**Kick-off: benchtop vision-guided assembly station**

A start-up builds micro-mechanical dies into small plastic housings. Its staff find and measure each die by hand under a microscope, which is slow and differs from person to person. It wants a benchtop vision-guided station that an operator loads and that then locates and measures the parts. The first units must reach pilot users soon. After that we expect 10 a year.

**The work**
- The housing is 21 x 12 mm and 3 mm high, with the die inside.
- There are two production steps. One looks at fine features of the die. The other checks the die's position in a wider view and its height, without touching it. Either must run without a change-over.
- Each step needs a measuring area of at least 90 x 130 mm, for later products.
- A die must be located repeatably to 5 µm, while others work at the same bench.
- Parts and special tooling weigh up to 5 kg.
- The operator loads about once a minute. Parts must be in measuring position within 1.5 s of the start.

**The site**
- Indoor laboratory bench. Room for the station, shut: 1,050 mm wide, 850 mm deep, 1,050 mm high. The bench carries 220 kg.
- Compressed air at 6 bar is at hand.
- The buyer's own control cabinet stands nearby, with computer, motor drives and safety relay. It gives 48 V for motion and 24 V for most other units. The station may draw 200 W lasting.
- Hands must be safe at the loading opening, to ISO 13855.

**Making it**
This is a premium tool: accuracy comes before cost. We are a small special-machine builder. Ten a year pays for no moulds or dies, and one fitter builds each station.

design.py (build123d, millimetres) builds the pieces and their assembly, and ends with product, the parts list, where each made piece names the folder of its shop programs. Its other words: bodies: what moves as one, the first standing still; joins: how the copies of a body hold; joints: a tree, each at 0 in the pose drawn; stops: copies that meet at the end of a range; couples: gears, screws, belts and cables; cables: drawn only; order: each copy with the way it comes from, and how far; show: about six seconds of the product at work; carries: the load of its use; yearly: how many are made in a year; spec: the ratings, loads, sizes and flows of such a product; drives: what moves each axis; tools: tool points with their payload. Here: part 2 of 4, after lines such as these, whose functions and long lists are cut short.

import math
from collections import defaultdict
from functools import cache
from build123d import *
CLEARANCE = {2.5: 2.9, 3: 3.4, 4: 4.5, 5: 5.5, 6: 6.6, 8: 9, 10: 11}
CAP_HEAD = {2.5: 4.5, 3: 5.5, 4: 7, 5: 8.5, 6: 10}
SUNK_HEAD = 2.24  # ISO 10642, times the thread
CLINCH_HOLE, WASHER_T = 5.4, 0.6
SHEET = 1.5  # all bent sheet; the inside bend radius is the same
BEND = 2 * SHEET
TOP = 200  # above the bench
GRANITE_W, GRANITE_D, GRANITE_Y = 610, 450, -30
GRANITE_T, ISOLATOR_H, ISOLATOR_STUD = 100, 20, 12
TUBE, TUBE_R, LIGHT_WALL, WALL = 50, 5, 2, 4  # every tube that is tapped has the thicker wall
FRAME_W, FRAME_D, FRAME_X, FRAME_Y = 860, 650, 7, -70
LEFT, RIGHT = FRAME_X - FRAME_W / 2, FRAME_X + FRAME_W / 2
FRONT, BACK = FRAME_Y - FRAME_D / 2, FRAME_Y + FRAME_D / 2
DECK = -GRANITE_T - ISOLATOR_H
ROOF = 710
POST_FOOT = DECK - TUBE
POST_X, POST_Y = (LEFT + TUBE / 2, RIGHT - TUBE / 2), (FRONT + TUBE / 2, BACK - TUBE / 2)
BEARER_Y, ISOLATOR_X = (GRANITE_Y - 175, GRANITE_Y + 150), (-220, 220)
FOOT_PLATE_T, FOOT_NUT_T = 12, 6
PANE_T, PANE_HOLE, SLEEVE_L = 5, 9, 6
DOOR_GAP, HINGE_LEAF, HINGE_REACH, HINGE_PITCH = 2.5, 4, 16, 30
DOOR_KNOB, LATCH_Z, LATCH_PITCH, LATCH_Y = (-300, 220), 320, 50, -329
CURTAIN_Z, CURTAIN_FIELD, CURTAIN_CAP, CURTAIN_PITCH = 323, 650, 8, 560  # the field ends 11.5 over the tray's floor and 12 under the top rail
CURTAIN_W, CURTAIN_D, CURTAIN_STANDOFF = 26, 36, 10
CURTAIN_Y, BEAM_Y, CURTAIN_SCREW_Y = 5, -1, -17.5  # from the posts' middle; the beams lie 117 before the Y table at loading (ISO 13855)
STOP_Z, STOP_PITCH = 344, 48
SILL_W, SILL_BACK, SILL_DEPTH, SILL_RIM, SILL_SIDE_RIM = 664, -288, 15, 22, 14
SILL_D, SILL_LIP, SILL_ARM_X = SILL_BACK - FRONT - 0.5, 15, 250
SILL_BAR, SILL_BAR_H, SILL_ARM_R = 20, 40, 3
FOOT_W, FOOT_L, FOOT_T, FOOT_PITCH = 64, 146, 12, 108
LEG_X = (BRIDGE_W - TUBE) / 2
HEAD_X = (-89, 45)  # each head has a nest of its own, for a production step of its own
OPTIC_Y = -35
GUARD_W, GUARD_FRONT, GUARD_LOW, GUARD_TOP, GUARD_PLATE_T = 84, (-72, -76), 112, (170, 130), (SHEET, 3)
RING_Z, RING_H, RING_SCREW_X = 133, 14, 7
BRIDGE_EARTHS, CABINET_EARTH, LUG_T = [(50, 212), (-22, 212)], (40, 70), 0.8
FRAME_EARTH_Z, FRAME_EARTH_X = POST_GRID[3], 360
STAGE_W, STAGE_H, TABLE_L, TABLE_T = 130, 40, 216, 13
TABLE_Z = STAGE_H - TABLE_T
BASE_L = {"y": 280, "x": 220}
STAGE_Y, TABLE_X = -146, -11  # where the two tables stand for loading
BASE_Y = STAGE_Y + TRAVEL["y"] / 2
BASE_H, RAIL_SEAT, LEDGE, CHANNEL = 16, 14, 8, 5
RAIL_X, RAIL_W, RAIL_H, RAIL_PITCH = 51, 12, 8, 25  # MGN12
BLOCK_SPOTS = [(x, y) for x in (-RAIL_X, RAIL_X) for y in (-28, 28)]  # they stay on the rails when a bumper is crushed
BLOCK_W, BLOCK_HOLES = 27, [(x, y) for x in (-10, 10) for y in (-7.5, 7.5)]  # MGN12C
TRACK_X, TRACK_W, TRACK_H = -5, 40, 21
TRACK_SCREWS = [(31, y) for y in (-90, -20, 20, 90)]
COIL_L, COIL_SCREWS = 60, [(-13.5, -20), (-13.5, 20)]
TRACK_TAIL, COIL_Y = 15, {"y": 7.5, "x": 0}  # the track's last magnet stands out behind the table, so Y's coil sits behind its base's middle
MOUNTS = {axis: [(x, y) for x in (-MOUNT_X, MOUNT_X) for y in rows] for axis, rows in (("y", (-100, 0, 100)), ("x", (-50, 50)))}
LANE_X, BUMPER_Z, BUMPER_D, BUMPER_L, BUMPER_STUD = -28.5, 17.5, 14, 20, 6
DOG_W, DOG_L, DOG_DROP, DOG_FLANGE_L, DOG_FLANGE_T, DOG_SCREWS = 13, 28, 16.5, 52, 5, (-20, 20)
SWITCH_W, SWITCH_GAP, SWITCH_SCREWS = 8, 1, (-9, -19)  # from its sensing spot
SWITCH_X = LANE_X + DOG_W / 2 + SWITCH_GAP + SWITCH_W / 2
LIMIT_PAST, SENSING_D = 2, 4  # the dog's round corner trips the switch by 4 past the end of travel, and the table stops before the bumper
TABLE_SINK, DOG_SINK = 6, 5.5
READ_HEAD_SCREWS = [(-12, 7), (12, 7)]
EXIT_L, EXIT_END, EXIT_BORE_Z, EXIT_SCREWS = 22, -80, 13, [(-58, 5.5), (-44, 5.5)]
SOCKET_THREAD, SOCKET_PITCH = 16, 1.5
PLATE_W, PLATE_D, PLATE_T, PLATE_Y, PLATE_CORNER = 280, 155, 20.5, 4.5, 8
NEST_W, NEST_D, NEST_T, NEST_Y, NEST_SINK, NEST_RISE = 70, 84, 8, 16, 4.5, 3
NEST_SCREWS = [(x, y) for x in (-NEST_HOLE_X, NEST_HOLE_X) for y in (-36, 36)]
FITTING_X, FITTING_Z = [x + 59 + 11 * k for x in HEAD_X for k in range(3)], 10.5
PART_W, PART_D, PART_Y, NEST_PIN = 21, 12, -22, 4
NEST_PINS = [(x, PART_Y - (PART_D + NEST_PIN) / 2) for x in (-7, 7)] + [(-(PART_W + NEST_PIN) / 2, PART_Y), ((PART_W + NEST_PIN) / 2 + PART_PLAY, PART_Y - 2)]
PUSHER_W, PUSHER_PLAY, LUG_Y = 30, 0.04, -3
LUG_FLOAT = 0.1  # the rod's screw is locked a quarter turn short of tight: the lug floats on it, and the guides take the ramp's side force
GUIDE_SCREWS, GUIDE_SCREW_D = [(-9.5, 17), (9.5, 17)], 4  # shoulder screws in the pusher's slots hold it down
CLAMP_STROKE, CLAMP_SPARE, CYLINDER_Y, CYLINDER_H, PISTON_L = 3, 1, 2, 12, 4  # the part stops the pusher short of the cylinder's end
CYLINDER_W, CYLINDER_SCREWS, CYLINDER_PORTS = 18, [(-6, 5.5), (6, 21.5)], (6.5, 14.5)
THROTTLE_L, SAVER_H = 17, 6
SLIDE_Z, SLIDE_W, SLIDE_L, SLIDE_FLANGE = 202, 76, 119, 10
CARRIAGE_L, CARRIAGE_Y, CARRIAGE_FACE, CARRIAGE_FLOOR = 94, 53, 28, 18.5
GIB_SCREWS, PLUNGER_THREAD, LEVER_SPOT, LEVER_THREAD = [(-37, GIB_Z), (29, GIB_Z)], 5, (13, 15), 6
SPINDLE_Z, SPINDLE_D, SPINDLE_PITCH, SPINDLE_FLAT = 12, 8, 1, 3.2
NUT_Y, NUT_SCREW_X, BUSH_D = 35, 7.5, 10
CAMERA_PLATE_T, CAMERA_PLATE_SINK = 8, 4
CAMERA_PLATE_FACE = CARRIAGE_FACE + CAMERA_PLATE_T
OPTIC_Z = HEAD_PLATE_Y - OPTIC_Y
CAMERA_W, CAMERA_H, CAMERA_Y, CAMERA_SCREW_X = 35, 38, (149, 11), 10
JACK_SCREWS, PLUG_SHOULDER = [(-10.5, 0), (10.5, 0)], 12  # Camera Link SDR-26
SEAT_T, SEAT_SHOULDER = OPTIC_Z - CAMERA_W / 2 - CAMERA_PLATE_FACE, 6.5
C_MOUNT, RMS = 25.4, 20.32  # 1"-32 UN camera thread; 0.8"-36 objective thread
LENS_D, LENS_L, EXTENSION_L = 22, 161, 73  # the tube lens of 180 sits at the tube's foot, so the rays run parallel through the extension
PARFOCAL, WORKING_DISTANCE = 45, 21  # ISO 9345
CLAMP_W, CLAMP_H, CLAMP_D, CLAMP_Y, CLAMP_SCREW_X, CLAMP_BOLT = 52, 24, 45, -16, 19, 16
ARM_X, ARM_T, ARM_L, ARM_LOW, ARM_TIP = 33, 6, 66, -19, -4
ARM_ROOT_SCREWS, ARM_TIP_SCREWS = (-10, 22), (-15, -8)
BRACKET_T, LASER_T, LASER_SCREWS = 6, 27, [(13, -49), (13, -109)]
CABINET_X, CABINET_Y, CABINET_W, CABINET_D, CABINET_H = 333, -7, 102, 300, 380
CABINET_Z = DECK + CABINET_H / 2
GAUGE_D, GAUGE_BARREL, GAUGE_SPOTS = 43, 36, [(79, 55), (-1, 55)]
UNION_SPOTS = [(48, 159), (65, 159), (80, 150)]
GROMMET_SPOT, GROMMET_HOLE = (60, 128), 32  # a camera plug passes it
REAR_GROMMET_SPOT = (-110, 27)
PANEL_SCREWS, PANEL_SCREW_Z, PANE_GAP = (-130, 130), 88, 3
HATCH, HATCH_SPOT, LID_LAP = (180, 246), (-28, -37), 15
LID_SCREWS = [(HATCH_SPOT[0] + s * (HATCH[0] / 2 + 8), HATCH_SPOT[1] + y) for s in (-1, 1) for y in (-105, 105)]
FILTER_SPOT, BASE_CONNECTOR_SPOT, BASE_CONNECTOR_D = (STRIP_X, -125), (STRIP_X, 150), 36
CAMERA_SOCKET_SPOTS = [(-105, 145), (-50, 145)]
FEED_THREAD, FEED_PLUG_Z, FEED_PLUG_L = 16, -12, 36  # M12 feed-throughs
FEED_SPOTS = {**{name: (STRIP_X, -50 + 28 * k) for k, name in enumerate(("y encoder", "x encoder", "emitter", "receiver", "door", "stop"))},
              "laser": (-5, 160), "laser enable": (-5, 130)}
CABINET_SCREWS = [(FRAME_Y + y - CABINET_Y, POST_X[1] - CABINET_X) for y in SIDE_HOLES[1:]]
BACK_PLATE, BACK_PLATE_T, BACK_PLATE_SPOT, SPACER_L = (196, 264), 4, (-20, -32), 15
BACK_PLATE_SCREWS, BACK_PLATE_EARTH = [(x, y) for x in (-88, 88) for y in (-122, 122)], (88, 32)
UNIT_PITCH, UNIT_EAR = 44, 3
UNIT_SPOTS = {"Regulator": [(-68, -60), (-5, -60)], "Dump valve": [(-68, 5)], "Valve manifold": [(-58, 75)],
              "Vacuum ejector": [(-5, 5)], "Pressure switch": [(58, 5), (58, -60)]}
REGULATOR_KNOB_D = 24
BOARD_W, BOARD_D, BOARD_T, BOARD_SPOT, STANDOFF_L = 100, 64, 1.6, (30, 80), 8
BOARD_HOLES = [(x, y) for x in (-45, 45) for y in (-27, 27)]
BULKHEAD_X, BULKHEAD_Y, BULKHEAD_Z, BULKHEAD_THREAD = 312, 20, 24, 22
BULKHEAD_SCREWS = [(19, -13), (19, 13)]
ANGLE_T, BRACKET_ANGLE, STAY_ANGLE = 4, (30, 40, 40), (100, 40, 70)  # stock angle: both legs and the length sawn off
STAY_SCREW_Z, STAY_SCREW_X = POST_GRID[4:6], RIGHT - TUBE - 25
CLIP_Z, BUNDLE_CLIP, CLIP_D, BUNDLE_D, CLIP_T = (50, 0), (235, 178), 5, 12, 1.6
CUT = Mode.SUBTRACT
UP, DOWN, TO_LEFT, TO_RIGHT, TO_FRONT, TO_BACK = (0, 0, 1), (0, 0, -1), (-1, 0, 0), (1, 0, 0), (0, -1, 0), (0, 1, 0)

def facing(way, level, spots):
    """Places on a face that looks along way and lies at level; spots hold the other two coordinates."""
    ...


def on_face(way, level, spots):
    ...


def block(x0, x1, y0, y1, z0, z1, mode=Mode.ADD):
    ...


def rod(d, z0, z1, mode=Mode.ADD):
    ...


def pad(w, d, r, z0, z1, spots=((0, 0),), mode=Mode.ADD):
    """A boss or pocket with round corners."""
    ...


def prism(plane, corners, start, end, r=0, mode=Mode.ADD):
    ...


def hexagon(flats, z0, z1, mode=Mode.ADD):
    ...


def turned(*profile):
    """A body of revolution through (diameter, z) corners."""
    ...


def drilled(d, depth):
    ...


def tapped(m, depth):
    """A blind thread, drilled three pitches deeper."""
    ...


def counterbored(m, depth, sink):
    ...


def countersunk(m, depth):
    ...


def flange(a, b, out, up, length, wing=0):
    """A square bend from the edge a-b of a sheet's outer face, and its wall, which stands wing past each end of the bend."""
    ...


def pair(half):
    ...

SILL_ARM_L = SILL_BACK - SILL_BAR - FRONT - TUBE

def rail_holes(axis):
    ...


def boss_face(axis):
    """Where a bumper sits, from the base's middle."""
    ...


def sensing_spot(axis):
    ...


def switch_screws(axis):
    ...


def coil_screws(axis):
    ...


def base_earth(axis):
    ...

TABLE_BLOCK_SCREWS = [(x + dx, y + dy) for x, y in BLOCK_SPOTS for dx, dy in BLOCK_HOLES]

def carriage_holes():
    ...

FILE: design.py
def make_camera_plate():
    seat, shoulder = CAMERA_PLATE_T + SEAT_T, -CAMERA_W / 2
    with BuildPart() as piece:
        pad(SLIDE_W, CARRIAGE_L, 3, 0, CAMERA_PLATE_T)
        # The camera's seat, and the shoulder that sets it upright
        block(shoulder - 3, CAMERA_W / 2 - 2.5, CAMERA_Y[1] - 12, CAMERA_Y[1] + 12, CAMERA_PLATE_T, seat)
        block(shoulder - 3, shoulder, CAMERA_Y[1] - 12, CAMERA_Y[1] + 12, seat, seat + SEAT_SHOULDER)
        carriage_holes()
        with on_face(DOWN, 0, [(x, CAMERA_Y[1]) for x in pair(CAMERA_SCREW_X)]):
            counterbored(3, seat, CAMERA_PLATE_SINK)
        with on_face(DOWN, 0, [(x, y) for x in pair(ARM_X) for y in ARM_ROOT_SCREWS]):
            counterbored(3, CAMERA_PLATE_T, CAMERA_PLATE_SINK)
    return piece.part


CLAMP_BACK, CLAMP_SLIT, CLAMP_BOLT_SEAT = OPTIC_Z - CAMERA_PLATE_FACE, 1, 12


def make_lens_clamp():
    """A slit block about the microscope tube."""
    with BuildPart() as piece:
        pad(CLAMP_W, CLAMP_D, 2, *pair(CLAMP_H / 2), [(0, CLAMP_BACK - CLAMP_D / 2)])
        rod(LENS_D, *pair(CLAMP_H / 2), CUT)
        block(*pair(CLAMP_SLIT / 2), -CLAMP_D, 0, *pair(CLAMP_H / 2), CUT)
        with on_face(TO_RIGHT, CLAMP_W / 2, [(-CLAMP_BOLT, 0)]):
            counterbored(4, CLAMP_W / 2, CLAMP_W / 2 - CLAMP_BOLT_SEAT)
        with on_face(TO_RIGHT, 0, [(-CLAMP_BOLT, 0)]):
            tapped(4, 10)
        with on_face(TO_BACK, CLAMP_BACK, [(x, 0) for x in pair(CLAMP_SCREW_X)]):
            tapped(4, 8)
    return piece.part


@cache
def make_laser_arm():
    with BuildPart() as piece:
        with BuildSketch() as outline:
            Polygon((0, ARM_LOW), (ARM_L, ARM_LOW), (ARM_L, ARM_TIP), (ARM_L - 22, ARM_TIP), (10, 31), (0, 31), align=None)
            fillet([v for v in outline.vertices() if 0 < round(v.X) < ARM_L], 8)
        extrude(amount=ARM_T / 2, both=True)
        with on_face(TO_LEFT, 0, [(y, 0) for y in ARM_ROOT_SCREWS]):
            tapped(3, 7)
        with on_face(TO_RIGHT, ARM_L, [(y, 0) for y in ARM_TIP_SCREWS]):
            tapped(3, 7)
    return piece.part


BRACKET_SCREWS = [(x, y) for x in pair(ARM_X) for y in ARM_TIP_SCREWS]


def make_laser_bracket():
    edge = ARM_X + ARM_T / 2 + 1
    half = [(19, -115), (edge, -77), (edge, ARM_TIP), (11, ARM_TIP), (11, -23)]
    with BuildPart() as piece:
        prism(Plane.XY, half + [(-x, y) for x, y in reversed(half)], 0, BRACKET_T, r=3.5)
        pad(23, 40, 3.5, 0, BRACKET_T, [(0, -72)], CUT)
        with on_face(UP, BRACKET_T, BRACKET_SCREWS + LASER_SCREWS):
            drilled(CLEARANCE[3], BRACKET_T)
    return piece.part


# ======================================================================== Pneumatic cabinet
CABINET_SPACERS = [(BACK_PLATE_SPOT[0] + x, BACK_PLATE_SPOT[1] + y) for x, y in BACK_PLATE_SCREWS]
CABINET_NUTS = [(y - CABINET_Y, z - CABINET_Z) for y, z in [CABINET_EARTH, *[(BULKHEAD_Y + y, BULKHEAD_Z + z) for y, z in BULKHEAD_SCREWS]]]
CABINET_BACK, STAY_Z = CABINET_Y + CABINET_D / 2, sum(STAY_SCREW_Z) / 2
REAR_NUTS = [(z - CABINET_Z, x - CABINET_X) for x, z in [*[(STAY_SCREW_X, z) for z in STAY_SCREW_Z], (FRAME_EARTH_X, FRAME_EARTH_Z)]]


def make_cabinet():  # its four corners are TIG welded and dressed; they are drawn open
    x, y = CABINET_D / 2 - BEND, CABINET_H / 2 - BEND
    with BuildPart() as piece:
        block(-x, x, -y, y, 0, SHEET)
        for s in pair(1):
            flange((-x, s * y, 0), (x, s * y, 0), (0, s, 0), UP, CABINET_W, wing=SHEET - 0.5)
            flange((s * x, -y, 0), (s * x, y, 0), (s, 0, 0), UP, CABINET_W, wing=BEND - 0.5)
            with on_face((s, 0, 0), s * CABINET_D / 2, [(v, PANEL_SCREW_Z) for v in PANEL_SCREWS]):
                drilled(CLEARANCE[5], SHEET)
        for d, spots in ((8.4, UNION_SPOTS), (GROMMET_HOLE, [GROMMET_SPOT]), (CLEARANCE[4], CABINET_SPACERS), (CLINCH_HOLE, CABINET_NUTS)):
            with on_face(DOWN, 0, spots):
                drilled(d, SHEET)
        with on_face(TO_LEFT, -CABINET_D / 2, GAUGE_SPOTS):
            drilled(GAUGE_BARREL + 0.5, SHEET)
        for d, spots in ((GROMMET_HOLE, [REAR_GROMMET_SPOT]), (CLINCH_HOLE, REAR_NUTS)):
            with on_face(TO_RIGHT, CABINET_D / 2, spots):
                drilled(d, SHEET)
        with on_face(TO_FRONT, -CABINET_H / 2, CABINET_SCREWS):
            drilled(5, SHEET)
    return piece.part


PANEL_HALF = CABINET_D / 2 - SHEET - 0.3
FILTER_SCREWS = [(FILTER_SPOT[0] + x, FILTER_SPOT[1]) for x in pair(UNIT_PITCH / 2)]
KNOB_HOLES = [(BACK_PLATE_SPOT[0] + x, BACK_PLATE_SPOT[1] + y) for x, y in UNIT_SPOTS["Regulator"]]


def make_service_panel():
    """The cabinet's right side, with its outer face on z = 0: a hatch, and beside it the sockets and the air inlet."""
    x, y = PANEL_HALF - BEND, CABINET_H / 2 - SHEET - 0.5 - BEND
    with BuildPart() as piece:
        block(-x, x, -y, y, -SHEET, 0)
        for s in pair(1):
            flange((-x, s * y, 0), (x, s * y, 0), (0, s, 0), DOWN, 12, wing=SHEET - 0.5)
            flange((s * x, -y, 0), (s * x, y, 0), (s, 0, 0), DOWN, 24, wing=SHEET - 0.5)
            with on_face((s, 0, 0), s * PANEL_HALF, [(v, PANEL_SCREW_Z - CABINET_W) for v in PANEL_SCREWS]):
                drilled(CLINCH_HOLE, SHEET)
        pad(*HATCH, 6, -SHEET, 0, [HATCH_SPOT], CUT)
        for d, spots in ((CLINCH_HOLE, LID_SCREWS + FILTER_SCREWS), (12, [FILTER_SPOT]), (FEED_THREAD + 0.5, list(FEED_SPOTS.values())),
                         (BASE_CONNECTOR_D + 0.5, [BASE_CONNECTOR_SPOT, *CAMERA_SOCKET_SPOTS])):
            with on_face(UP, 0, spots):
                drilled(d, SHEET)
    return piece.part


def make_cabinet_lid():
    with BuildPart() as piece:
        pad(*[size + 2 * LID_LAP for size in HATCH], 6, 0, SHEET, [HATCH_SPOT])
        for d, spots in ((CLEARANCE[5], LID_SCREWS), (REGULATOR_KNOB_D + 6, KNOB_HOLES)):
            with on_face(UP, SHEET, spots):
                drilled(d, SHEET)
    return piece.part


UNIT_SCREWS = [(x + dx, y) for spots in UNIT_SPOTS.values() for x, y in spots for dx in pair(UNIT_PITCH / 2)]
BOARD_SCREWS = [(BOARD_SPOT[0] + x, BOARD_SPOT[1] + y) for x, y in BOARD_HOLES]


def make_back_plate():
    with BuildPart() as piece:
        pad(*BACK_PLATE, 5, 0, BACK_PLATE_T)
        with on_face(UP, BACK_PLATE_T, BACK_PLATE_SCREWS):
            drilled(5, BACK_PLATE_T)
        with on_face(UP, BACK_PLATE_T, UNIT_SCREWS + BOARD_SCREWS):
            drilled(3, BACK_PLATE_T)
        with on_face(UP, BACK_PLATE_T, [BACK_PLATE_EARTH]):
            drilled(4, BACK_PLATE_T)
    return piece.part


def angle(w, h, length, *rows):
    """Sawn angle with its corner on the z axis and rows of holes: (face, diameter, spots)."""
    with BuildPart() as piece:
        prism(Plane.XY, [(0, 0), (w, 0), (w, ANGLE_T), (ANGLE_T, ANGLE_T), (ANGLE_T, h), (0, h)], *pair(length / 2))
        for way, d, spots in rows:
            with on_face(way, 0, spots):
                drilled(d, ANGLE_T)
    return piece.part


def make_connector_bracket():
    return angle(*BRACKET_ANGLE, (TO_LEFT, BULKHEAD_THREAD + 0.5, [(CABINET_X - BULKHEAD_X, 0)]), (TO_FRONT, CLEARANCE[4], BULKHEAD_SCREWS))


def make_cabinet_stay():  # ties the cabinet's back to the rear post
    heights = [z - STAY_Z for z in STAY_SCREW_Z]
    return angle(*STAY_ANGLE, (TO_LEFT, CLEARANCE[5], [(RIGHT - TUBE - STAY_SCREW_X, z) for z in heights]), (TO_FRONT, CLEARANCE[5], [(POST_Y[1] - CABINET_BACK, z) for z in heights]))


def make_driver_board():
    with BuildPart() as piece:
        block(*pair(BOARD_W / 2), *pair(BOARD_D / 2), 0, BOARD_T)
        with on_face(UP, BOARD_T, BOARD_HOLES):
            drilled(3.2, BOARD_T)
    return piece.part


# ======================================================================== Standard parts
@cache
def make_cap_screw(m, length):
    with BuildPart() as piece:
        turned((0.77 * m, -length), (m, 0.12 * m - length), (m, 0), (CAP_HEAD[m], 0), (CAP_HEAD[m], 0.9 * m), (0.9 * CAP_HEAD[m], m))
        hexagon(0.8 * m, 0.45 * m, m, CUT)
    return piece.part


@cache
def make_button_screw(m, length):
    with BuildPart() as piece:
        turned((0.77 * m, -length), (m, 0.12 * m - length), (m, 0), (1.9 * m, 0), (1.9 * m, 0.08 * m), (1.72 * m, 0.22 * m), (0.8 * m, 0.55 * m))
        hexagon(0.6 * m, 0.22 * m, m, CUT)
    return piece.part


@cache
def make_sunk_screw(m, length):
    with BuildPart() as piece:
        turned((0.8 * m, -length), (m, 0.1 * m - length), (m, (1 - SUNK_HEAD) * m / 2), (SUNK_HEAD * m, 0))
        hexagon(0.6 * m, -0.44 * m, 0, CUT)
    return piece.part


@cache
def make_set_screw(m, length):
    with BuildPart() as piece:
        turned((0.77 * m, -length), (m, 0.12 * m - length), (m, 0))
        hexagon(m / 2, -m, 0, CUT)
    return piece.part


@cache
def make_dowel(d, length):
    with BuildPart() as piece:
        turned((0.8 * d, 0), (d, 0.1 * d), (d, length - 0.1 * d), (0.8 * d, length))
    return piece.part


@cache
def make_nut(m, flats, height):
    with BuildPart() as piece:
        hexagon(flats, 0, height)
        rod(m, 0, height, CUT)
    return piece.part


@cache
def make_hinge_lock_nut():
    with BuildPart() as piece:
        hexagon(7, 0, 3.2)
        turned((6.6, 3.2), (5.6, 5))
        rod(4, 0, 5, CUT)
    return piece.part


@cache
def make_lock_washer(m):
    with BuildPart() as piece:
        rod(2 * m, 0, WASHER_T)
        rod(m + 0.2, 0, WASHER_T, CUT)
    return piece.part


@cache
def make_panel_nut():
    with BuildPart() as piece:
        rod(42, 0, 4)
        rod(36, 0, 4, CUT)
        with PolarLocations(21, 4):
            Box(2, 4, 10, mode=CUT)
    return piece.part


@cache
def make_clinch_nut():
    with BuildPart() as piece:
        turned((CLINCH_HOLE, -0.9), (CLINCH_HOLE, 0), (7.9, 0), (7.9, 2))
        rod(4, -1, 2, CUT)
    return piece.part


@cache
def make_standoff():
    with BuildPart() as piece:
        hexagon(5.5, 0, STANDOFF_L)
        rod(3, -6, 0)
        rod(3, 2, STANDOFF_L, CUT)
    return piece.part


# ======================================================================== Bought units: frame
@cache
def make_levelling_foot():
    with BuildPart() as piece:
        turned((50, 0), (50, 3), (22, 6), (12, 6), (12, 50))
        hexagon(17, 6, 10)
    return piece.part


@cache
def make_tube_plug():
    w, h = SILL_BAR_H - 2 * WALL, SILL_BAR - 2 * WALL
    with BuildPart() as piece:
        pad(SILL_BAR_H, SILL_BAR, TUBE_R, 0, 3)
        pad(w - 2, h - 2, 1, -12, 0)
        for z in (-4, -8, -12):  # the ribs stand 0.5 further out until the tube folds them
            pad(w + 0.06, h + 0.06, 1.5, z, z + 1)
        pad(w - 5, h - 5, 1, -12, 0, mode=CUT)
    return piece.part


@cache
def make_pane_sleeve():
    """A steel core takes the screw's force; 2 mm of rubber round it let the acrylic grow."""
    with BuildPart() as piece:
        turned((PANE_HOLE, -SLEEVE_L), (PANE_HOLE, -1), (14, -1), (14, 0))
        rod(4.3, -SLEEVE_L, 0, CUT)
    return piece.part


@cache
def make_isolator():  # the lower stud is screwed into a bearer, the upper one stands in a bush of the granite
    with BuildPart() as piece:
        turned((8, -ISOLATOR_STUD), (8, 0), (40, 0), (40, 2), (36, ISOLATOR_H / 2), (40, ISOLATOR_H - 2), (40, ISOLATOR_H),
               (8, ISOLATOR_H), (8, ISOLATOR_H + ISOLATOR_STUD - 1), (6, ISOLATOR_H + ISOLATOR_STUD))
    return piece.part


BRIDGE_INSERTS = [(x, TUBE / 2 + y) for x in pair(LEG_X) for y in pair(FOOT_PITCH / 2)]
STAGE_INSERTS = [(x, BASE_Y + y) for x, y in MOUNTS["y"]]
ISOLATOR_SPOTS = [(FRAME_X + x, y) for x in ISOLATOR_X for y in BEARER_Y]


def make_granite():
    with BuildPart() as piece:
        block(*pair(GRANITE_W / 2), GRANITE_Y - GRANITE_D / 2, GRANITE_Y + GRANITE_D / 2, -GRANITE_T, 0)
        chamfer(piece.edges(), 3)
        with on_face(UP, 0, BRIDGE_INSERTS):
            drilled(10, 25)
        with on_face(UP, 0, STAGE_INSERTS):
            drilled(5, 12)
        with on_face(DOWN, -GRANITE_T, ISOLATOR_SPOTS):
            countersunk(8, ISOLATOR_STUD + 3)
    return piece.part


def hinge_leaf(side):
    block(0, HINGE_LEAF, *sorted((side * 4.2, side * 25)), -25, 25)
    with on_face(TO_LEFT, 0, [(side * HINGE_REACH, z) for z in pair(HINGE_PITCH / 2)]):
        countersunk(4, HINGE_LEAF)


@cache
def make_hinge_post_leaf():
    with BuildPart() as piece:
        hinge_leaf(1)
        for z0, z1 in ((-25, -12), (12, 25)):
            rod(2 * HINGE_LEAF, z0, z1)
            block(0, HINGE_LEAF, 0, 5, z0, z1)
        rod(4, -12, 12)
    return piece.part


@cache
def make_hinge_door_leaf():
    with BuildPart() as piece:
        hinge_leaf(-1)
        rod(2 * HINGE_LEAF, *pair(11.9))
        block(0, HINGE_LEAF, -5, 0, *pair(11.9))
        rod(4.1, -12, 12, CUT)
    return piece.part


def make_door_knob():
    with BuildPart() as piece:
        turned((14, 0), (11, 10), (25, 15), (25, 21), (19, 24))
        rod(4, 0, 10, CUT)
    return piece.part


def make_door_switch():
    with BuildPart() as piece:
        pad(20, 70, 2, 0, 25)
        with on_face(UP, 25, [(0, y) for y in pair(LATCH_PITCH / 2)]):
            counterbored(4, 25, 20)
    return piece.part


def make_door_actuator():
    with BuildPart() as piece:
        pad(20, 70, 2, 0, 10)
        with on_face(DOWN, 0, [(0, y) for y in pair(LATCH_PITCH / 2)]):
            drilled(4, 8)
    return piece.part


def make_light_curtain(side):
    """The bar stands on two brackets before a front post's inner face, which is x = 0; side is the way that it looks."""
    half, near, far = CURTAIN_FIELD / 2, side * CURTAIN_STANDOFF, side * (CURTAIN_STANDOFF + CURTAIN_W)
    middle, front, back = (near + far) / 2, CURTAIN_Y - CURTAIN_D / 2, CURTAIN_Y + CURTAIN_D / 2
    with BuildPart() as piece:
        pad(CURTAIN_W, CURTAIN_D, 3, -half, half, [(middle, CURTAIN_Y)])
        block(*sorted((far, far - side)), BEAM_Y - 7, BEAM_Y + 7, -half, half, CUT)  # window
        pad(2, 3, 0.5, -half, half, [(middle + x, y) for x in pair(6) for y in (front, back)], CUT)  # grooves for the brackets
        for z in (-half - CURTAIN_CAP, half):
            pad(CURTAIN_W + 1, CURTAIN_D + 1, 3.5, z, z + CURTAIN_CAP, [(middle, CURTAIN_Y)])
        for z in pair(CURTAIN_PITCH / 2):
            block(*sorted((0, 3 * side)), CURTAIN_SCREW_Y - 5, front + 4, z - 12, z + 12)
            block(*sorted((0, near)), front + 4, TUBE / 2 - TUBE_R, z - 12, z + 12)
        with on_face((-side, 0, 0), 0, [(CURTAIN_SCREW_Y, z) for z in pair(CURTAIN_PITCH / 2)]):
            drilled(5, 3)
        with on_face(TO_BACK, back, [(middle, -half - CURTAIN_CAP / 2)]):
            rod(7, 0, 10)  # the lead's sleeve
    return piece.part


def make_stop_station():
    with BuildPart() as piece:
        pad(76, 64, 5, 0, 60)
        chamfer(piece.edges().group_by(Axis.Z)[-1], 2)
        with on_face(UP, 60, [(0, y) for y in pair(STOP_PITCH / 2)]):
            counterbored(4, 60, 55)
        with on_face(TO_LEFT, -38, [(y, 52) for y in pair(22)]):
            drilled(6, 1.5)
        with on_face(TO_FRONT, -32, [(-15, 40)]):
            rod(15, 0, 14)
    return piece.part


def make_emergency_stop_button():
    with BuildPart() as piece:
        turned((24, 0), (24, 12), (38, 14), (38, 20), (28, 25))
    return piece.part


# ======================================================================== Bought units: stages
@cache
def make_guide_rail(axis):  # MGN12
    with BuildPart() as piece:
        half = [(RAIL_W / 2, 0), (RAIL_W / 2, 4.5), (RAIL_W / 2 - 1, 5.5), (RAIL_W / 2, 6.5), (RAIL_W / 2, RAIL_H)]
        prism(Plane.XZ, half + [(-x, z) for x, z in reversed(half)], *pair(BASE_L[axis] / 2))
        with on_face(UP, RAIL_H, [(0, y) for y in rail_holes(axis)]):
            drilled(3.5, RAIL_H)
            drilled(6, 4.5)
    return piece.part


BLOCK_H = TABLE_Z - RAIL_SEAT


@cache
def make_guide_block():  # MGN12C
    way = RAIL_W / 2 + 0.04
    half = [(way, RAIL_H + 0.1), (way, 6.5), (way - 1, 5.5), (way, 4.5), (way, 3), (BLOCK_W / 2, 3), (BLOCK_W / 2, BLOCK_H)]
    with BuildPart() as piece:
        prism(Plane.XZ, half + [(-x, z) for x, z in reversed(half)], *pair(17.35))
        for y0, y1 in ((-18, -11), (11, 18)):
            block(-14, 14, y0, y1, BLOCK_H - 0.4, BLOCK_H, CUT)
        with on_face(UP, BLOCK_H, BLOCK_HOLES):
            drilled(3, 3.5)
    return piece.part


@cache
def make_magnet_track():
    """A steel U with two rows of magnets, hanging from z = 0."""
    front, rear = -TABLE_L / 2, TABLE_L / 2 + TRACK_TAIL
    with BuildPart() as piece:
        block(TRACK_X, TRACK_X + TRACK_W, front, rear, -TRACK_H, 0)
        block(TRACK_X, TRACK_X + TRACK_W - 8, front, rear, 4 - TRACK_H, -4, CUT)
        with Locations((TRACK_X + 16, TRACK_TAIL / 2, -5.5), (TRACK_X + 16, TRACK_TAIL / 2, 5.5 - TRACK_H)):
            with GridLocations(0, 15, 1, 15):
                Box(29, 13, 3)
        with on_face(UP, 0, TRACK_SCREWS):
            drilled(4, 8)
    return piece.part


@cache
def make_motor_coil():
    middle = TABLE_Z - TRACK_H / 2 - LEDGE
    with BuildPart() as piece:
        block(TRACK_X - 15, TRACK_X - 2, *pair(COIL_L / 2), 0, 16)
        block(TRACK_X - 2, TRACK_X + 31, *pair(COIL_L / 2), middle - 2.8, middle + 2.8)
        with on_face(UP, 16, COIL_SCREWS):
            counterbored(3, 16, 6)
    return piece.part


@cache
def make_encoder_scale():
    with BuildPart() as piece:
        block(0, 3, -95, 95, 1, 11)
    return piece.part


READ_HEAD_W = 17


@cache
def make_encoder_read_head():
    with BuildPart() as piece:
        prism(Plane.XZ, [(0, 2), (READ_HEAD_W, 2), (READ_HEAD_W, 38), (3.8, 38), (3.8, 13), (0, 13)], -18, 18)
        with on_face(TO_RIGHT, READ_HEAD_W, READ_HEAD_SCREWS):
            counterbored(3, READ_HEAD_W, 6)
    return piece.part


@cache
def make_limit_switch():
    """Senses to its left, at the origin; its slots let it be set 1.5 either way, whichever side is up."""
    half = SWITCH_W / 2
    with BuildPart() as piece:
        block(-half, half, -24, 4, -half, half)
        with on_face(TO_LEFT, -half, [(0, 0)]):
            drilled(SENSING_D, 0.1)
        slots = [(0, y) for y in SWITCH_SCREWS]
        pad(CLEARANCE[3], CLEARANCE[3] + 3, 1.6, -half, half, slots, CUT)
        for z in (-half, half - 2):
            pad(6, 9, 2.9, z, z + 2, slots, CUT)
    return piece.part


@cache
def make_bumper():
    with BuildPart() as piece:
        turned((BUMPER_STUD, -10), (BUMPER_STUD, 0), (BUMPER_D - 4, 0), (BUMPER_D, 2), (BUMPER_D, BUMPER_L - 1), (BUMPER_D - 2, BUMPER_L))
    return piece.part


@cache
def make_motor_socket():  # M16 circular connector
    with BuildPart() as piece:
        rod(SOCKET_THREAD, -10, 11)
        hexagon(19, 0, 3)
        rod(11, -10, -2, CUT)
    return piece.part


@cache
def make_motor_plug():
    with BuildPart() as piece:
        turned((20, 0), (20, 12), (17, 13), (15, 24), (9, 34))
        rod(SOCKET_THREAD, 0, 8, CUT)
    return piece.part


PORT_SPOTS = [(y, -CYLINDER_H / 2) for y in CYLINDER_PORTS]


@cache
def make_clamp_cylinder():
    with BuildPart() as piece:
        block(*pair(CYLINDER_W / 2), CYLINDER_Y, CYLINDER_Y + 22, -CYLINDER_H, 0)
        with on_face(TO_BACK, CYLINDER_Y, [(0, -CYLINDER_H / 2)]):
            rod(4.06, 0, 8, CUT)
            rod(6, 8, 8 + CLAMP_SPARE + PISTON_L + CLAMP_STROKE, CUT)
        with on_face(UP, 0, CYLINDER_SCREWS):
            drilled(CLEARANCE[2.5], CYLINDER_H)
        with on_face(TO_RIGHT, CYLINDER_W / 2, PORT_SPOTS):
            drilled(3, 4.5)
    return piece.part


@cache
def make_speed_controller():
    with BuildPart() as piece:
        turned((3, -3), (3, 0), (5, 0), (5, 3), (7, 3), (7, THROTTLE_L - 4), (2, THROTTLE_L - 4), (2, THROTTLE_L))
        hexagon(5.5, 0, 3)
        with on_face(TO_RIGHT, 0, [(0, 8)]):
            rod(3.6, 0, 7.5)  # needle
        rod(1.2, -3, THROTTLE_L, CUT)
    return piece.part


@cache
def make_vacuum_saving_valve():  # an empty nest draws only through its bleed, so the other keeps its hold
    with BuildPart() as piece:
        hexagon(7, 0, SAVER_H)
        rod(3, -3.5, 0)
        rod(3, SAVER_H - 4.5, SAVER_H, CUT)
        rod(1.5, -3.5, SAVER_H, CUT)
    return piece.part


@cache
def make_guide_screw():
    with BuildPart() as piece:
        turned((3, -5), (3, 0), (GUIDE_SCREW_D - 0.02, 0), (GUIDE_SCREW_D - 0.02, NEST_RISE), (6.5, NEST_RISE), (6.5, NEST_RISE + 1.2), (5.9, NEST_RISE + 1.5))
        hexagon(2, NEST_RISE - 0.5, NEST_RISE + 1.5, CUT)
    return piece.part


@cache
def make_clamp_piston():
    shoulder = CYLINDER_Y - LUG_Y + 8 + CLAMP_SPARE
    with BuildPart() as piece:
        turned((4, 0), (4, shoulder), (5.94, shoulder), (5.94, shoulder + PISTON_L))
        rod(2.5, 0, 7, CUT)
    return piece.part


@cache
def make_vacuum_elbow():
    with BuildPart() as piece:
        turned((3, -3.5), (3, 0), (6, 0), (6, 8))
        with Locations(Plane(origin=(0, 0, 6), z_dir=(1, -1, 0))):
            rod(2, 0, 5.5)
            rod(1.2, 0, 5.5, CUT)
        rod(1.5, -3.5, 7, CUT)
    return piece.part


@cache
def make_nest_fitting():
    with BuildPart() as piece:
        turned((6, -10), (6, 0), (9, 0), (9, 11))
        rod(2, -10, 11, CUT)
        rod(4, 1, 11, CUT)
        rod(6, 5, 11, CUT)
        rod(7, 5, 7, CUT)
    return piece.part


@cache
def make_release_collar():
    with BuildPart() as piece:
        turned((7, -6), (7, -4), (6, -4), (6, 1.5), (9, 1.5), (9, 3.5))
        rod(4, -6, 3.5, CUT)
    return piece.part


@cache
def make_workpiece():
    """A plastic housing with its die."""
    with BuildPart() as piece:
        block(*pair(PART_W / 2), *pair(PART_D / 2), 0, NEST_RISE)
        pad(15, 7, 1, 1.5, NEST_RISE, mode=CUT)
        block(-3, 3, -2, 2, 1.5, 2.2)
    return piece.part


# ======================================================================== Bought units: heads
@cache
def make_spindle_bush():
    with BuildPart() as piece:
        turned((BUSH_D - 0.6, -8.5), (BUSH_D + 0.04, -8), (BUSH_D + 0.04, 0), (15, 0), (15, 0.95))
        rod(SPINDLE_D + 0.02, -8.5, 1, CUT)
    return piece.part


@cache
def make_gib_plunger():
    """The pin's tip is at the origin, pushed back by 1 of its 2.3 of travel."""
    with BuildPart() as piece:
        turned((1.8, 0), (2.4, 0.3), (2.4, 3), (PLUNGER_THREAD - 1, 3), (PLUNGER_THREAD, 3.5), (PLUNGER_THREAD, 15))
        hexagon(2.5, 12.5, 15, CUT)
    return piece.part


LEVER_STUD = 21


@cache
def make_clamp_lever():
    """The stud's tip is at the origin; the handle stands along y."""
    with BuildPart() as piece:
        turned((3.4, 0), (3.9, 0.25), (3.9, 3.5), (LEVER_THREAD, 4.5), (LEVER_THREAD, LEVER_STUD), (10, LEVER_STUD), (10, 25), (13, 26), (14, 41), (11, 44))
        prism(Plane.YZ, [(0, 33), (34, 42), (36, 41), (45, 43), (44, 51), (0, 42)], -4, 4, r=0.8)
    return piece.part


@cache
def make_camera():
    half = CAMERA_H / 2
    with BuildPart() as piece:
        pad(CAMERA_W - 3, CAMERA_W - 3, 1.5, -half, half)
        pad(CAMERA_W, CAMERA_W, 3, -half, 3 - half)
        pad(CAMERA_W, CAMERA_W, 3, half - 4, half)
        rod(C_MOUNT, -half, 6 - half, CUT)
        with on_face(TO_BACK, CAMERA_W / 2, [(x, 0) for x in pair(CAMERA_SCREW_X)]):
            drilled(3, 8)
        block(-7.1, 7.1, -2.6, 2.6, half - 4.5, half, CUT)
        with on_face(UP, half, JACK_SCREWS):
            drilled(2, 5)
    return piece.part


@cache
def make_camera_sleeve():
    with BuildPart() as piece:
        pad(CAMERA_W, CAMERA_W, 3, 3 - CAMERA_H / 2, CAMERA_H / 2 - 4)
        pad(CAMERA_W - 3, CAMERA_W - 3, 1.5, *pair(CAMERA_H / 2), mode=CUT)
        with on_face(TO_BACK, CAMERA_W / 2, [(x, 0) for x in pair(CAMERA_SCREW_X)]):
            drilled(CLEARANCE[3], 2)
    return piece.part

@cache
def make_camera_plug():
    half = [(13, 0), (13, PLUG_SHOULDER), (8, PLUG_SHOULDER), (8, 25), (5, 30), (4, 38)]
    with BuildPart() as piece:
        prism(Plane.XZ, half + [(-x, z) for x, z in reversed(half)], -4.5, 4.5)
        block(-7, 7, -2.5, 2.5, -4, 0)
        with on_face(UP, PLUG_SHOULDER, JACK_SCREWS):
            drilled(2.4, PLUG_SHOULDER)
    return piece.part


@cache
def make_jack_screw():
    with BuildPart() as piece:
        turned((2, -PLUG_SHOULDER - 3.5), (2, 0), (4.5, 0), (4.5, 11.5), (3.5, 12))
        block(-3, 3, -0.3, 0.3, 11, 12, CUT)
    return piece.part


def make_microscope_tube():
    """Hangs from the camera's flange at z = 0."""
    with BuildPart() as piece:
        turned((LENS_D - 0.04, -LENS_L), (LENS_D - 0.04, -16), (27, -14), (27, -7), (29, -6), (29, 0), (C_MOUNT, 0), (C_MOUNT, 4))
        rod(17, -LENS_L, 4, CUT)
        rod(RMS, -LENS_L, 7 - LENS_L, CUT)
    return piece.part


def make_objective_extension():
    with BuildPart() as piece:
        turned((26, -EXTENSION_L), (26, -33), (28, -32), (28, -28), (26, -27), (30, -25), (30, 0), (RMS, 0), (RMS, 5))
        rod(16, -EXTENSION_L, 5, CUT)
        rod(RMS, -EXTENSION_L, 7 - EXTENSION_L, CUT)
    return piece.part


def make_objective():
    nose = WORKING_DISTANCE - PARFOCAL
    with BuildPart() as piece:
        turned((20, nose), (26, nose + 4), (26, 0), (RMS, 0), (RMS, 4.5))
        rod(14, nose, nose + 1, CUT)
    return piece.part


RING_REACH = -OPTIC_Y - GUARD_PLATE_T[0]


def make_ring_light():
    """Hangs on the guard's plate by its lug; the objective moves freely through it."""
    half = RING_H / 2
    with BuildPart() as piece:
        turned((56, -half), (56, half - 1), (54, half))
        block(-12, 12, 20, RING_REACH, -half + 1, half - 1)
        rod(32, -half, half, CUT)
        with Locations((0, 0, -half / 2)):
            Cone(24, 16, half, mode=CUT)
        with on_face(TO_BACK, RING_REACH, [(x, 0) for x in pair(RING_SCREW_X)]):
            drilled(3, 6.5)
    return piece.part


LIGHT_SOCKET = (-21, 5.5)


def make_light_connector():
    with BuildPart() as piece:
        pad(9, 26, 1.5, 0, 11, [(0, LIGHT_SOCKET[0] + 13)])
        with on_face(UP, 11, [(0, 0)]):
            counterbored(3, 11, 6)
        with on_face(TO_FRONT, LIGHT_SOCKET[0], [(0, LIGHT_SOCKET[1])]):
            drilled(5, 5)
    return piece.part


def make_light_plug():  # M5 circular connector
    with BuildPart() as piece:
        turned((5, -3.5), (5, 0), (6.5, 0), (6.5, 6), (5.5, 6.5), (4, 11))
    return piece.part


PORT_X, PORT_Z = 20, -58


def make_telecentric_lens():
    with BuildPart() as piece:
        turned((22, -106), (22, -80), (27, -77), (27, -7), (29, -6), (29, 0), (C_MOUNT, 0), (C_MOUNT, 4))
        pad(26, 14, 3, PORT_Z - 14, PORT_Z, [(PORT_X - 6, 0)])  # coaxial light port
        with on_face(UP, PORT_Z, [(PORT_X, 0)]):
            drilled(8, 8)
        with on_face(TO_FRONT, -14.5, [(0, -3)]):  # the collar's set screw: the body is turned in it until the port looks right
            hexagon(1.5, -1.5, 0, CUT)
        rod(16, -106, -104, CUT)
        rod(17, -4, 4, CUT)
    return piece.part


def make_spot_light():
    with BuildPart() as piece:
        turned((8, -6), (8, 0), (11, 0), (11, 24), (6, 30))
    return piece.part


def make_laser_sensor():
    with BuildPart() as piece:
        prism(Plane.XY, [(-18, -117), (55, -117), (75, -89), (75, -64), (55, -44), (-18, -44)], -LASER_T, 0, r=2)
        chamfer(piece.edges().group_by(Axis.Z)[-1], 1)
        for x0, x1 in ((-8, 8), (22, 48)):  # emitter and receiver windows
            block(x0, x1, -117, -116, 5 - LASER_T, -5, CUT)
        with on_face(UP, 0, LASER_SCREWS):
            drilled(3, 8)
        with Locations(Plane(origin=(63, -52, -LASER_T / 2), z_dir=(1, 1, 0))):
            rod(11, -2, 9)
        with on_face(TO_RIGHT, 75, [(-83, -LASER_T / 2)]):
            rod(6, 0, 6)
    return piece.part


# ======================================================================== Bought units: cabinet
@cache
def make_gauge():
    with BuildPart() as piece:
        turned((9, -30), (9, -20), (GAUGE_BARREL, -20), (GAUGE_BARREL, 0), (GAUGE_D + 2, 0), (GAUGE_D + 2, 6), (GAUGE_D, 8))
        rod(GAUGE_D - 4, 3, 8, CUT)
        rod(GAUGE_D - 2, 3, 4, CUT)
        rod(GAUGE_D - 2, 6, 7, CUT)
    return piece.part


@cache
def make_gauge_dial():
    with BuildPart() as piece:
        rod(GAUGE_D - 2, 3, 4)
        rod(2, 3, 4, CUT)
        with Locations((0, 0, 4)):
            with PolarLocations(15.5, 11, -45, 270, endpoint=True):
                Box(4, 0.8, 0.6, mode=CUT)
    return piece.part


@cache
def make_gauge_pointer():
    with BuildPart() as piece:
        prism(Plane.XY, [(-6, -1), (14, -0.3), (14, 0.3), (-6, 1)], 4.5, 5)
        turned((2, 3), (2, 4), (4, 4), (4, 5.5))
    return piece.part


@cache
def make_gauge_window():
    with BuildPart() as piece:
        rod(GAUGE_D - 2, 6, 7)
    return piece.part


@cache
def make_bulkhead_union():
    with BuildPart() as piece:
        turned((8, -14), (8, 0), (9, 3), (9, 14))
        hexagon(11, 0, 4)
        rod(2.5, -14, 14, CUT)
        rod(4, 4, 14, CUT)
    return piece.part


@cache
def make_branch_union():
    """A plug-in Y: its stem goes into the bulkhead union."""
    with BuildPart() as piece:
        turned((4, 4), (4, 28), (10, 28), (10, 42))
        rod(11.5, 28, 30)  # release collars
        pad(19, 10, 4.9, 42, 58)
        with Locations(*[(x, 0) for x in pair(4.6)]):
            rod(6.5, 58, 60)
            rod(9, 60, 62)
        rod(2.5, 4, 48, CUT)
        with on_face(UP, 62, [(x, 0) for x in pair(4.6)]):
            drilled(4, 16)
        block(-4.6, 4.6, -1, 1, 46, 48, CUT)
    return piece.part


@cache
def make_grommet(hole, lip):
    with BuildPart() as piece:
        turned((hole + lip, -1.5), (hole + 2 * lip, 0), (hole, 0), (hole, SHEET), (hole + 2 * lip, SHEET), (hole + lip, SHEET + 1.5))
        rod(hole - 3, -1.5, SHEET + 1.5, CUT)
    return piece.part


def clip_eye(d):
    """Where a P-clip for a cable of that diameter holds it, from its screw."""
    return d / 2 + 6, d / 2 + 1


@cache
def make_cable_clip(d):
    with BuildPart() as piece:
        block(-5, clip_eye(d)[0], -5, 5, 0, CLIP_T)
        with on_face(TO_BACK, 0, [clip_eye(d)]):
            rod(d + 1.8, -5, 5)
            rod(d, -5, 5, CUT)
        rod(CLEARANCE[4], 0, CLIP_T, CUT)
    return piece.part


@cache
def make_earth_lug():
    with BuildPart() as piece:
        rod(8, 0, LUG_T)
        block(0, 10, -2, 2, 0, LUG_T)
        with on_face(TO_RIGHT, 7, [(0, 2.4)]):
            rod(4.4, 0, 9)
            rod(2.6, 0, 9, CUT)
        rod(4.3, 0, LUG_T, CUT)
    return piece.part


def make_base_connector():
    with BuildPart() as piece:
        turned((BASE_CONNECTOR_D, -14), (BASE_CONNECTOR_D, 0), (44, 0), (44, 3), (38, 3), (38, 20))
        rod(33, 6, 20, CUT)
        block(-1.5, 1.5, 14.5, 17, 6, 20)  # key
    return piece.part


CAMERA_SOCKET_L = 14


@cache
def make_camera_socket():  # an SDR-26 socket in each face
    with BuildPart() as piece:
        turned((BASE_CONNECTOR_D, -CAMERA_SOCKET_L), (BASE_CONNECTOR_D, 0), (44, 0), (44, 3))
        for way, level in ((UP, 3), (DOWN, -CAMERA_SOCKET_L)):
            with on_face(way, level, [(0, 0)]):
                block(-7.1, 7.1, -2.6, 2.6, -4.5, 0, CUT)
            with on_face(way, level, JACK_SCREWS):
                drilled(2, 5)
    return piece.part


@cache
def make_feed_through():  # IEC 61076-2-101
    with BuildPart() as piece:
        turned((12, FEED_PLUG_Z - 8), (12, -10), (FEED_THREAD, -10), (FEED_THREAD, 0), (12, 0), (12, 14))
        hexagon(19, 0, 3)
        rod(8.4, 6, 14, CUT)
        block(-0.7, 0.7, 3, 4.4, 6, 14)  # key
    return piece.part


@cache
def make_sensor_plug():
    with BuildPart() as piece:
        turned((14.5, 0), (14.5, 12), (12, 13), (12, 26), (8, FEED_PLUG_L))
        rod(12, 0, 8, CUT)
    return piece.part


def make_stage_socket():
    with BuildPart() as piece:
        turned((25, -70), (27, -68), (27, -30), (28, -28), (28, -ANGLE_T), (BULKHEAD_THREAD, -ANGLE_T), (BULKHEAD_THREAD, 18))
    return piece.part


def make_conduit_plug():
    with BuildPart() as piece:
        turned((34, 0), (37, 2), (37, 16), (33, 18), (33, 22), (37, 24), (37, 50), (30, 56), (30, 66))
        with Locations((0, 0, 37)):
            with PolarLocations(19, 12):
                Box(3, 3, 22, mode=CUT)
        rod(BULKHEAD_THREAD, 0, 14, CUT)
    return piece.part


def unit_foot(m=3):
    pad(UNIT_PITCH + 10, 14, 3, 0, UNIT_EAR)
    with on_face(UP, UNIT_EAR, [(x, 0) for x in pair(UNIT_PITCH / 2)]):
        drilled(CLEARANCE[m], UNIT_EAR)


def make_air_filter():
    """The works' hose comes in from behind; the outlet goes through the service panel."""
    with BuildPart() as piece:
        unit_foot(4)
        pad(30, 26, 3, UNIT_EAR, 33)
        rod(9, -14, 0)
        with on_face(TO_RIGHT, 15, [(0, 22)]):
            rod(11, 0, 2.5)
            rod(6, -10, 2.5, CUT)
        with on_face(TO_FRONT, 0, [(0, 18)]):
            rod(24, 0, 55)  # bowl
            rod(8, 55, 63)  # drain
            rod(20, -28, 0)  # shut-off knob
    return piece.part


@cache
def make_regulator():  # its knob stands out through the lid
    with BuildPart() as piece:
        unit_foot()
        pad(30, 26, 3, UNIT_EAR, 42)
        turned((24, 42), (20, 56), (20, 80), (REGULATOR_KNOB_D, 80), (REGULATOR_KNOB_D, 102), (REGULATOR_KNOB_D - 4, 104))
    return piece.part


def make_dump_valve():
    with BuildPart() as piece:
        unit_foot()
        pad(30, 26, 3, UNIT_EAR, 24)
        pad(15, 20, 2, 24, 44)  # solenoid
    return piece.part


def make_valve_manifold():
    with BuildPart() as piece:
        unit_foot()
        pad(30, 40, 2, UNIT_EAR, 22)
        pad(10, 62, 1, 22, 42, [(x, 4) for x in pair(6)])
    return piece.part


def make_vacuum_ejector():
    with BuildPart() as piece:
        unit_foot()
        pad(30, 18, 2, UNIT_EAR, 26)
        with on_face(TO_FRONT, 0, [(0, 18)]):
            rod(11, 0, 36)  # silencer
    return piece.part


@cache
def make_pressure_switch():
    with BuildPart() as piece:
        unit_foot()
        pad(30, 30, 2, UNIT_EAR, 28)
        pad(22, 12, 1, 27, 28, [(0, 4)], CUT)
    return piece.part


# ======================================================================== Layout, in the order of assembly
PLACES, BODIES, JOINS = defaultdict(list), defaultdict(list), []
SCREW_KINDS = {"Cap": "ISO4762", "Button": "ISO7380", "Countersunk": "ISO10642", "Thread-locked set": "ISO4026", "Thread-locked cap": "ISO4762"}
GRANITE = Pos(0, 0, TOP)
UPRIGHT = Rot(-90, 0, 0)  # stands a piece's z along a slide
ACROSS = Plane.YZ.location  # lays a flat piece on the side of the station


def copies(piece, places, body="frame"):
    """Lays out copies of a piece on a body, and gives their names."""
    names = [f"{piece}-{len(PLACES[piece]) + k + 1}" for k in range(len(places))]
    PLACES[piece] += places
    BODIES[body] += names
    return names


def put(names, way=None, travel=0):
    return {"put": names, "from": list(way), "travel": travel} if way else {"put": names}


def fit(piece, places, travel, body="frame", sense=1):
    """A step that brings copies in along their own z."""
    return put(copies(piece, places, body), [round(sense * v, 6) for v in Plane(places[0]).z_dir], travel)


def screws(kind, m, length, frame, way, level, spots, body="frame"):
    return fit(f"{kind} screw M{m}x{length}", [frame * at for at in facing(way, level, spots)], length + 20, body)


def aside(name, steps, way, travel):
    """Steps that build a group on the bench and bring it in."""
    return [{"group": name, "steps": steps}, put(["@" + name], way, travel)]


def join(how, names, others):
    """Joins each copy to the one other, or to its own of as many others."""
    JOINS.extend([a, b, how] for a, b in zip(names, others * len(names) if len(others) == 1 else others))


def earth(frame, way, level, spots, turn=0, body="frame"):
    """An earth lug on a serrated washer, which bites into the bare metal round its own screw."""
    places = [frame * at * Rot(0, 0, turn) for at in facing(way, level, spots)]
    return [fit("Earth washer", places, 10, body), fit("Earth lug", [at * Pos(0, 0, WASHER_T) for at in places], 10, body),
            screws("Button", 4, 8, frame, way, level + sum(way) * (WASHER_T + LUG_T), spots, body)]


def dowels(piece, places, into, body="frame"):
    step = fit(piece, places, 30, body)
    join("press", step["put"], into)
    return step


def clips(piece, way, level, spots, turn=0):
    return [fit(piece, [GRANITE * at * Rot(0, 0, turn) for at in facing(way, level, spots)], 20), screws("Button", 4, 8, GRANITE, way, level + sum(way) * CLIP_T, spots)]


def build_frame():
    half, along_y, over = TUBE / 2, Rot(0, 0, 90), Rot(180, 0, 0)
    low, high = DECK - half, ROOF - half
    posts = [[copies(f"{end} {side} post", [GRANITE * Pos(x, y)]) for end, y in zip(("Front", "Rear"), POST_Y)] for side, x in zip(("left", "right"), POST_X)]
    sides = [copies("Side rail", [GRANITE * Pos(x, FRAME_Y, low) * along_y * turn, GRANITE * Pos(x, FRAME_Y, high) * along_y]) for x, turn in zip(POST_X, (Rot(0, 180, 0), Rot()))]
    crosses = copies("Cross rail", [GRANITE * Pos(FRAME_X, y, z) * turn for y in POST_Y for z, turn in ((low, over), (high, Rot()))])
    crosses += copies("Sill rail", [GRANITE * Pos(FRAME_X, POST_Y[0], -SILL_DEPTH - half)])
    bearers = copies("Bearer", [GRANITE * Pos(FRAME_X, y, low) for y in BEARER_Y])
    plates = copies("Foot plate", [GRANITE * Pos(x, y, POST_FOOT - FOOT_PLATE_T) for x in POST_X for y in POST_Y])
    bar_z = -SHEET - SILL_BAR_H / 2
    arms = copies("Sill arm", [GRANITE * Pos(FRAME_X + x, FRONT + TUBE + SILL_ARM_L / 2, bar_z - 8) * along_y * over for x in pair(SILL_ARM_X)])
    bar = copies("Sill bar", [GRANITE * Pos(FRAME_X, SILL_BACK - SILL_BAR / 2, bar_z)])
    for (front, rear), rails in zip(posts, sides):  # MIG fillet welds
        join("weld", rails + crosses[:2] + crosses[4:], front)
        join("weld", rails + crosses[2:4], rear)
        join("weld", bearers, rails[:1])
    join("weld", plates, [name for side in posts for (name,) in side])
    join("weld", arms, crosses[4:])
    join("weld", arms, bar)
    plugs = [fit("Tube plug", [GRANITE * at for at in facing((s, 0, 0), FRAME_X + s * (SILL_W / 2 - SILL_SIDE_RIM), [(SILL_BACK - SILL_BAR / 2, bar_z)])], 20) for s in pair(1)]
    join("press", [step["put"][0] for step in plugs], bar)
    nut_z = POST_FOOT - FOOT_PLATE_T - FOOT_NUT_T
    feet = [[put(copies("Levelling foot", [Pos(x, y)])), fit("Foot lock nut", [GRANITE * Pos(x, y, nut_z)], 50)] for x in POST_X for y in POST_Y]
    isolators = fit("Isolator", [GRANITE * Pos(x, y, DECK) for x, y in ISOLATOR_SPOTS], 40)
    granite = fit("Granite", [GRANITE], 800)
    join("rests", granite["put"] * 4, isolators["put"])  # its weight holds it down and the studs hold it sideways; it floats on the rubber, but counts with the frame
    return [put(posts[0][1]), put(sides[0], TO_FRONT, 60), put(posts[0][0], TO_FRONT, 60), put(crosses + bearers, TO_RIGHT, 60),
            put(sides[1], TO_RIGHT, 60), put(posts[1][0] + posts[1][1], TO_RIGHT, 60), put(plates, DOWN, 20), put(arms, TO_BACK, 40), put(bar, TO_BACK, 40),
            *[step for k, foot in enumerate(feet, 1) for step in aside(f"foot {k}", foot, DOWN, 40)], *plugs, isolators, granite]


def build_stage(axis, name, seat, shift, fixed, moving, dowel, dowel_places):
    """One linear stage on its seat, with its table shifted along the travel. The table gets its dowels on the bench, so that no guide block bears the press."""
    table = seat * Pos(0, shift, TABLE_Z)
    end, dog = seat * Pos(0, BASE_L[axis] / 2, 0), table * Pos(LANE_X, 0, TABLE_T - DOG_SINK)
    scale_side = Rot(0, 0, 0 if axis == "y" else 180) * Pos(STAGE_W / 2, 0, 0)
    outward, along = [round(v) for v in Plane(seat * scale_side).x_dir], [round(v) for v in Plane(seat).y_dir]
    socket = end * facing(TO_LEFT, EXIT_END, [(EXIT_L / 2, EXIT_BORE_Z)])[0]
    rails = copies(f"{name} guide rail", [seat * Pos(x, 0, RAIL_SEAT) for x in pair(RAIL_X)], fixed)
    blocks = copies(f"{name} guide block", [seat * Pos(x, shift + y, RAIL_SEAT) for x, y in BLOCK_SPOTS], moving)
    top, scale = copies("Stage table", [table], moving), copies("Encoder scale", [table * scale_side], moving)
    join("glue", scale, top)
    return [fit(f"{name} stage base", [seat], 60, fixed), screws("Cap", 5, 16, seat, UP, LEDGE, MOUNTS[axis], fixed),
            put(rails, UP, 40), screws("Cap", 3, 8, seat, UP, RAIL_SEAT + 3.5, [(x, y) for x in pair(RAIL_X) for y in rail_holes(axis)], fixed),
            *[put(blocks[k::2], [-v for v in along], TABLE_L) for k in (1, 0)],
            fit("Linear motor coil", [seat * Pos(0, COIL_Y[axis], LEDGE)], 40, fixed), screws("Cap", 3, 16, seat, UP, LEDGE + 10, coil_screws(axis), fixed),
            *[fit("Bumper", [seat * at for at in facing((0, -s, 0), s * boss_face(axis), [(LANE_X, BUMPER_Z)])], 15, fixed) for s in pair(1)],
            put(copies("Limit switch", [seat * Pos(SWITCH_X, s * sensing_spot(axis), LEDGE + SWITCH_W / 2) * Rot(180 * (s < 0), 0, 0) for s in pair(1)], fixed), UP, 40),
            screws("Cap", 3, 12, seat, UP, LEDGE + SWITCH_W - 2, switch_screws(axis), fixed), *earth(seat, UP, LEDGE, [base_earth(axis)], 90, fixed),
            put(copies("Cable exit", [end], fixed), along, 30), screws("Cap", 3, 20, end, TO_BACK, 15, EXIT_SCREWS, fixed),
            fit("Motor socket", [socket], 20, fixed), fit("Motor plug", [socket * Pos(0, 0, 4)], 20, fixed),
            *aside(f"{axis} table", [put(top), dowels(dowel, dowel_places, top, moving), fit("Linear motor magnet track", [table], 30, moving, -1),
                                     screws("Cap", 4, 12, table, UP, TABLE_T - TABLE_SINK, TRACK_SCREWS, moving)], [-v for v in along], 260),
            screws("Cap", 3, 10, table, UP, TABLE_T - TABLE_SINK, TABLE_BLOCK_SCREWS, moving),
            fit("Stop dog", [dog], 40, moving), screws("Countersunk", 4, 12, dog, UP, DOG_FLANGE_T, [(0, y) for y in DOG_SCREWS], moving), put(scale, outward, 30),
            put(copies("Encoder read head", [seat * scale_side], fixed), outward, 30),
            screws("Cap", 3, 16, seat * scale_side, TO_RIGHT, READ_HEAD_W - 6, READ_HEAD_SCREWS, fixed)]


Y_SEAT = GRANITE * Pos(0, BASE_Y, 0)
X_SEAT = GRANITE * Pos(0, STAGE_Y, STAGE_H) * Rot(0, 0, -90)
PLATE = GRANITE * Pos(TABLE_X, STAGE_Y, 2 * STAGE_H)
NESTS = [PLATE * Pos(x, NEST_Y, PLATE_T - NEST_SINK) for x in HEAD_X]
SIDES = ("left", "right")


def build_nest(side, nest):
    body, clamp = "x carriage", f"{side} pusher"
    rod_spot = [(0, -CYLINDER_H / 2)]
    plate = copies("Nest", [nest], body)
    pins = fit("Nest pin", [nest * Pos(x, y, NEST_T + NEST_RISE - 10) for x, y in NEST_PINS], 20, body)
    join("press", pins["put"], plate)
    cylinder = copies("Clamp cylinder", [nest], body) + copies("Clamp piston", [nest * at for at in facing(TO_BACK, LUG_Y, rod_spot)], clamp)
    part = fit("Workpiece", [nest * Pos(0, PART_Y, NEST_T)], 10, body)
    join("rests", part["put"], plate)  # in use the pusher and the vacuum hold it
    return [*aside(f"{side} nest", [put(plate), pins, fit("Pusher", [nest * Pos(0, 0, NEST_T)], 30, clamp),
                                    fit("Guide screw", [nest * Pos(x, y, NEST_T) for x, y in GUIDE_SCREWS], 20, body), put(cylinder, DOWN, 20),
                                    screws("Cap", 2.5, 16, nest, DOWN, -CYLINDER_H, CYLINDER_SCREWS, body),
                                    screws("Thread-locked cap", 2.5, 10, nest, TO_FRONT, LUG_Y - 5 - LUG_FLOAT, rod_spot, clamp),
                                    fit("Speed controller", [nest * at for at in facing(TO_RIGHT, CYLINDER_W / 2, PORT_SPOTS)], 15, body),
                                    *[fit(piece, [nest * at for at in facing(DOWN, level, [(0, PART_Y)])], 20, body)
                                      for piece, level in (("Vacuum saving valve", 0), ("Vacuum elbow", -SAVER_H))]], UP, 40),
            screws("Cap", 3, 8, nest, UP, 4, NEST_SCREWS, body), part]


FITTINGS = [PLATE * at for at in facing(TO_BACK, PLATE_Y + PLATE_D / 2, [(x, FITTING_Z) for x in FITTING_X])]
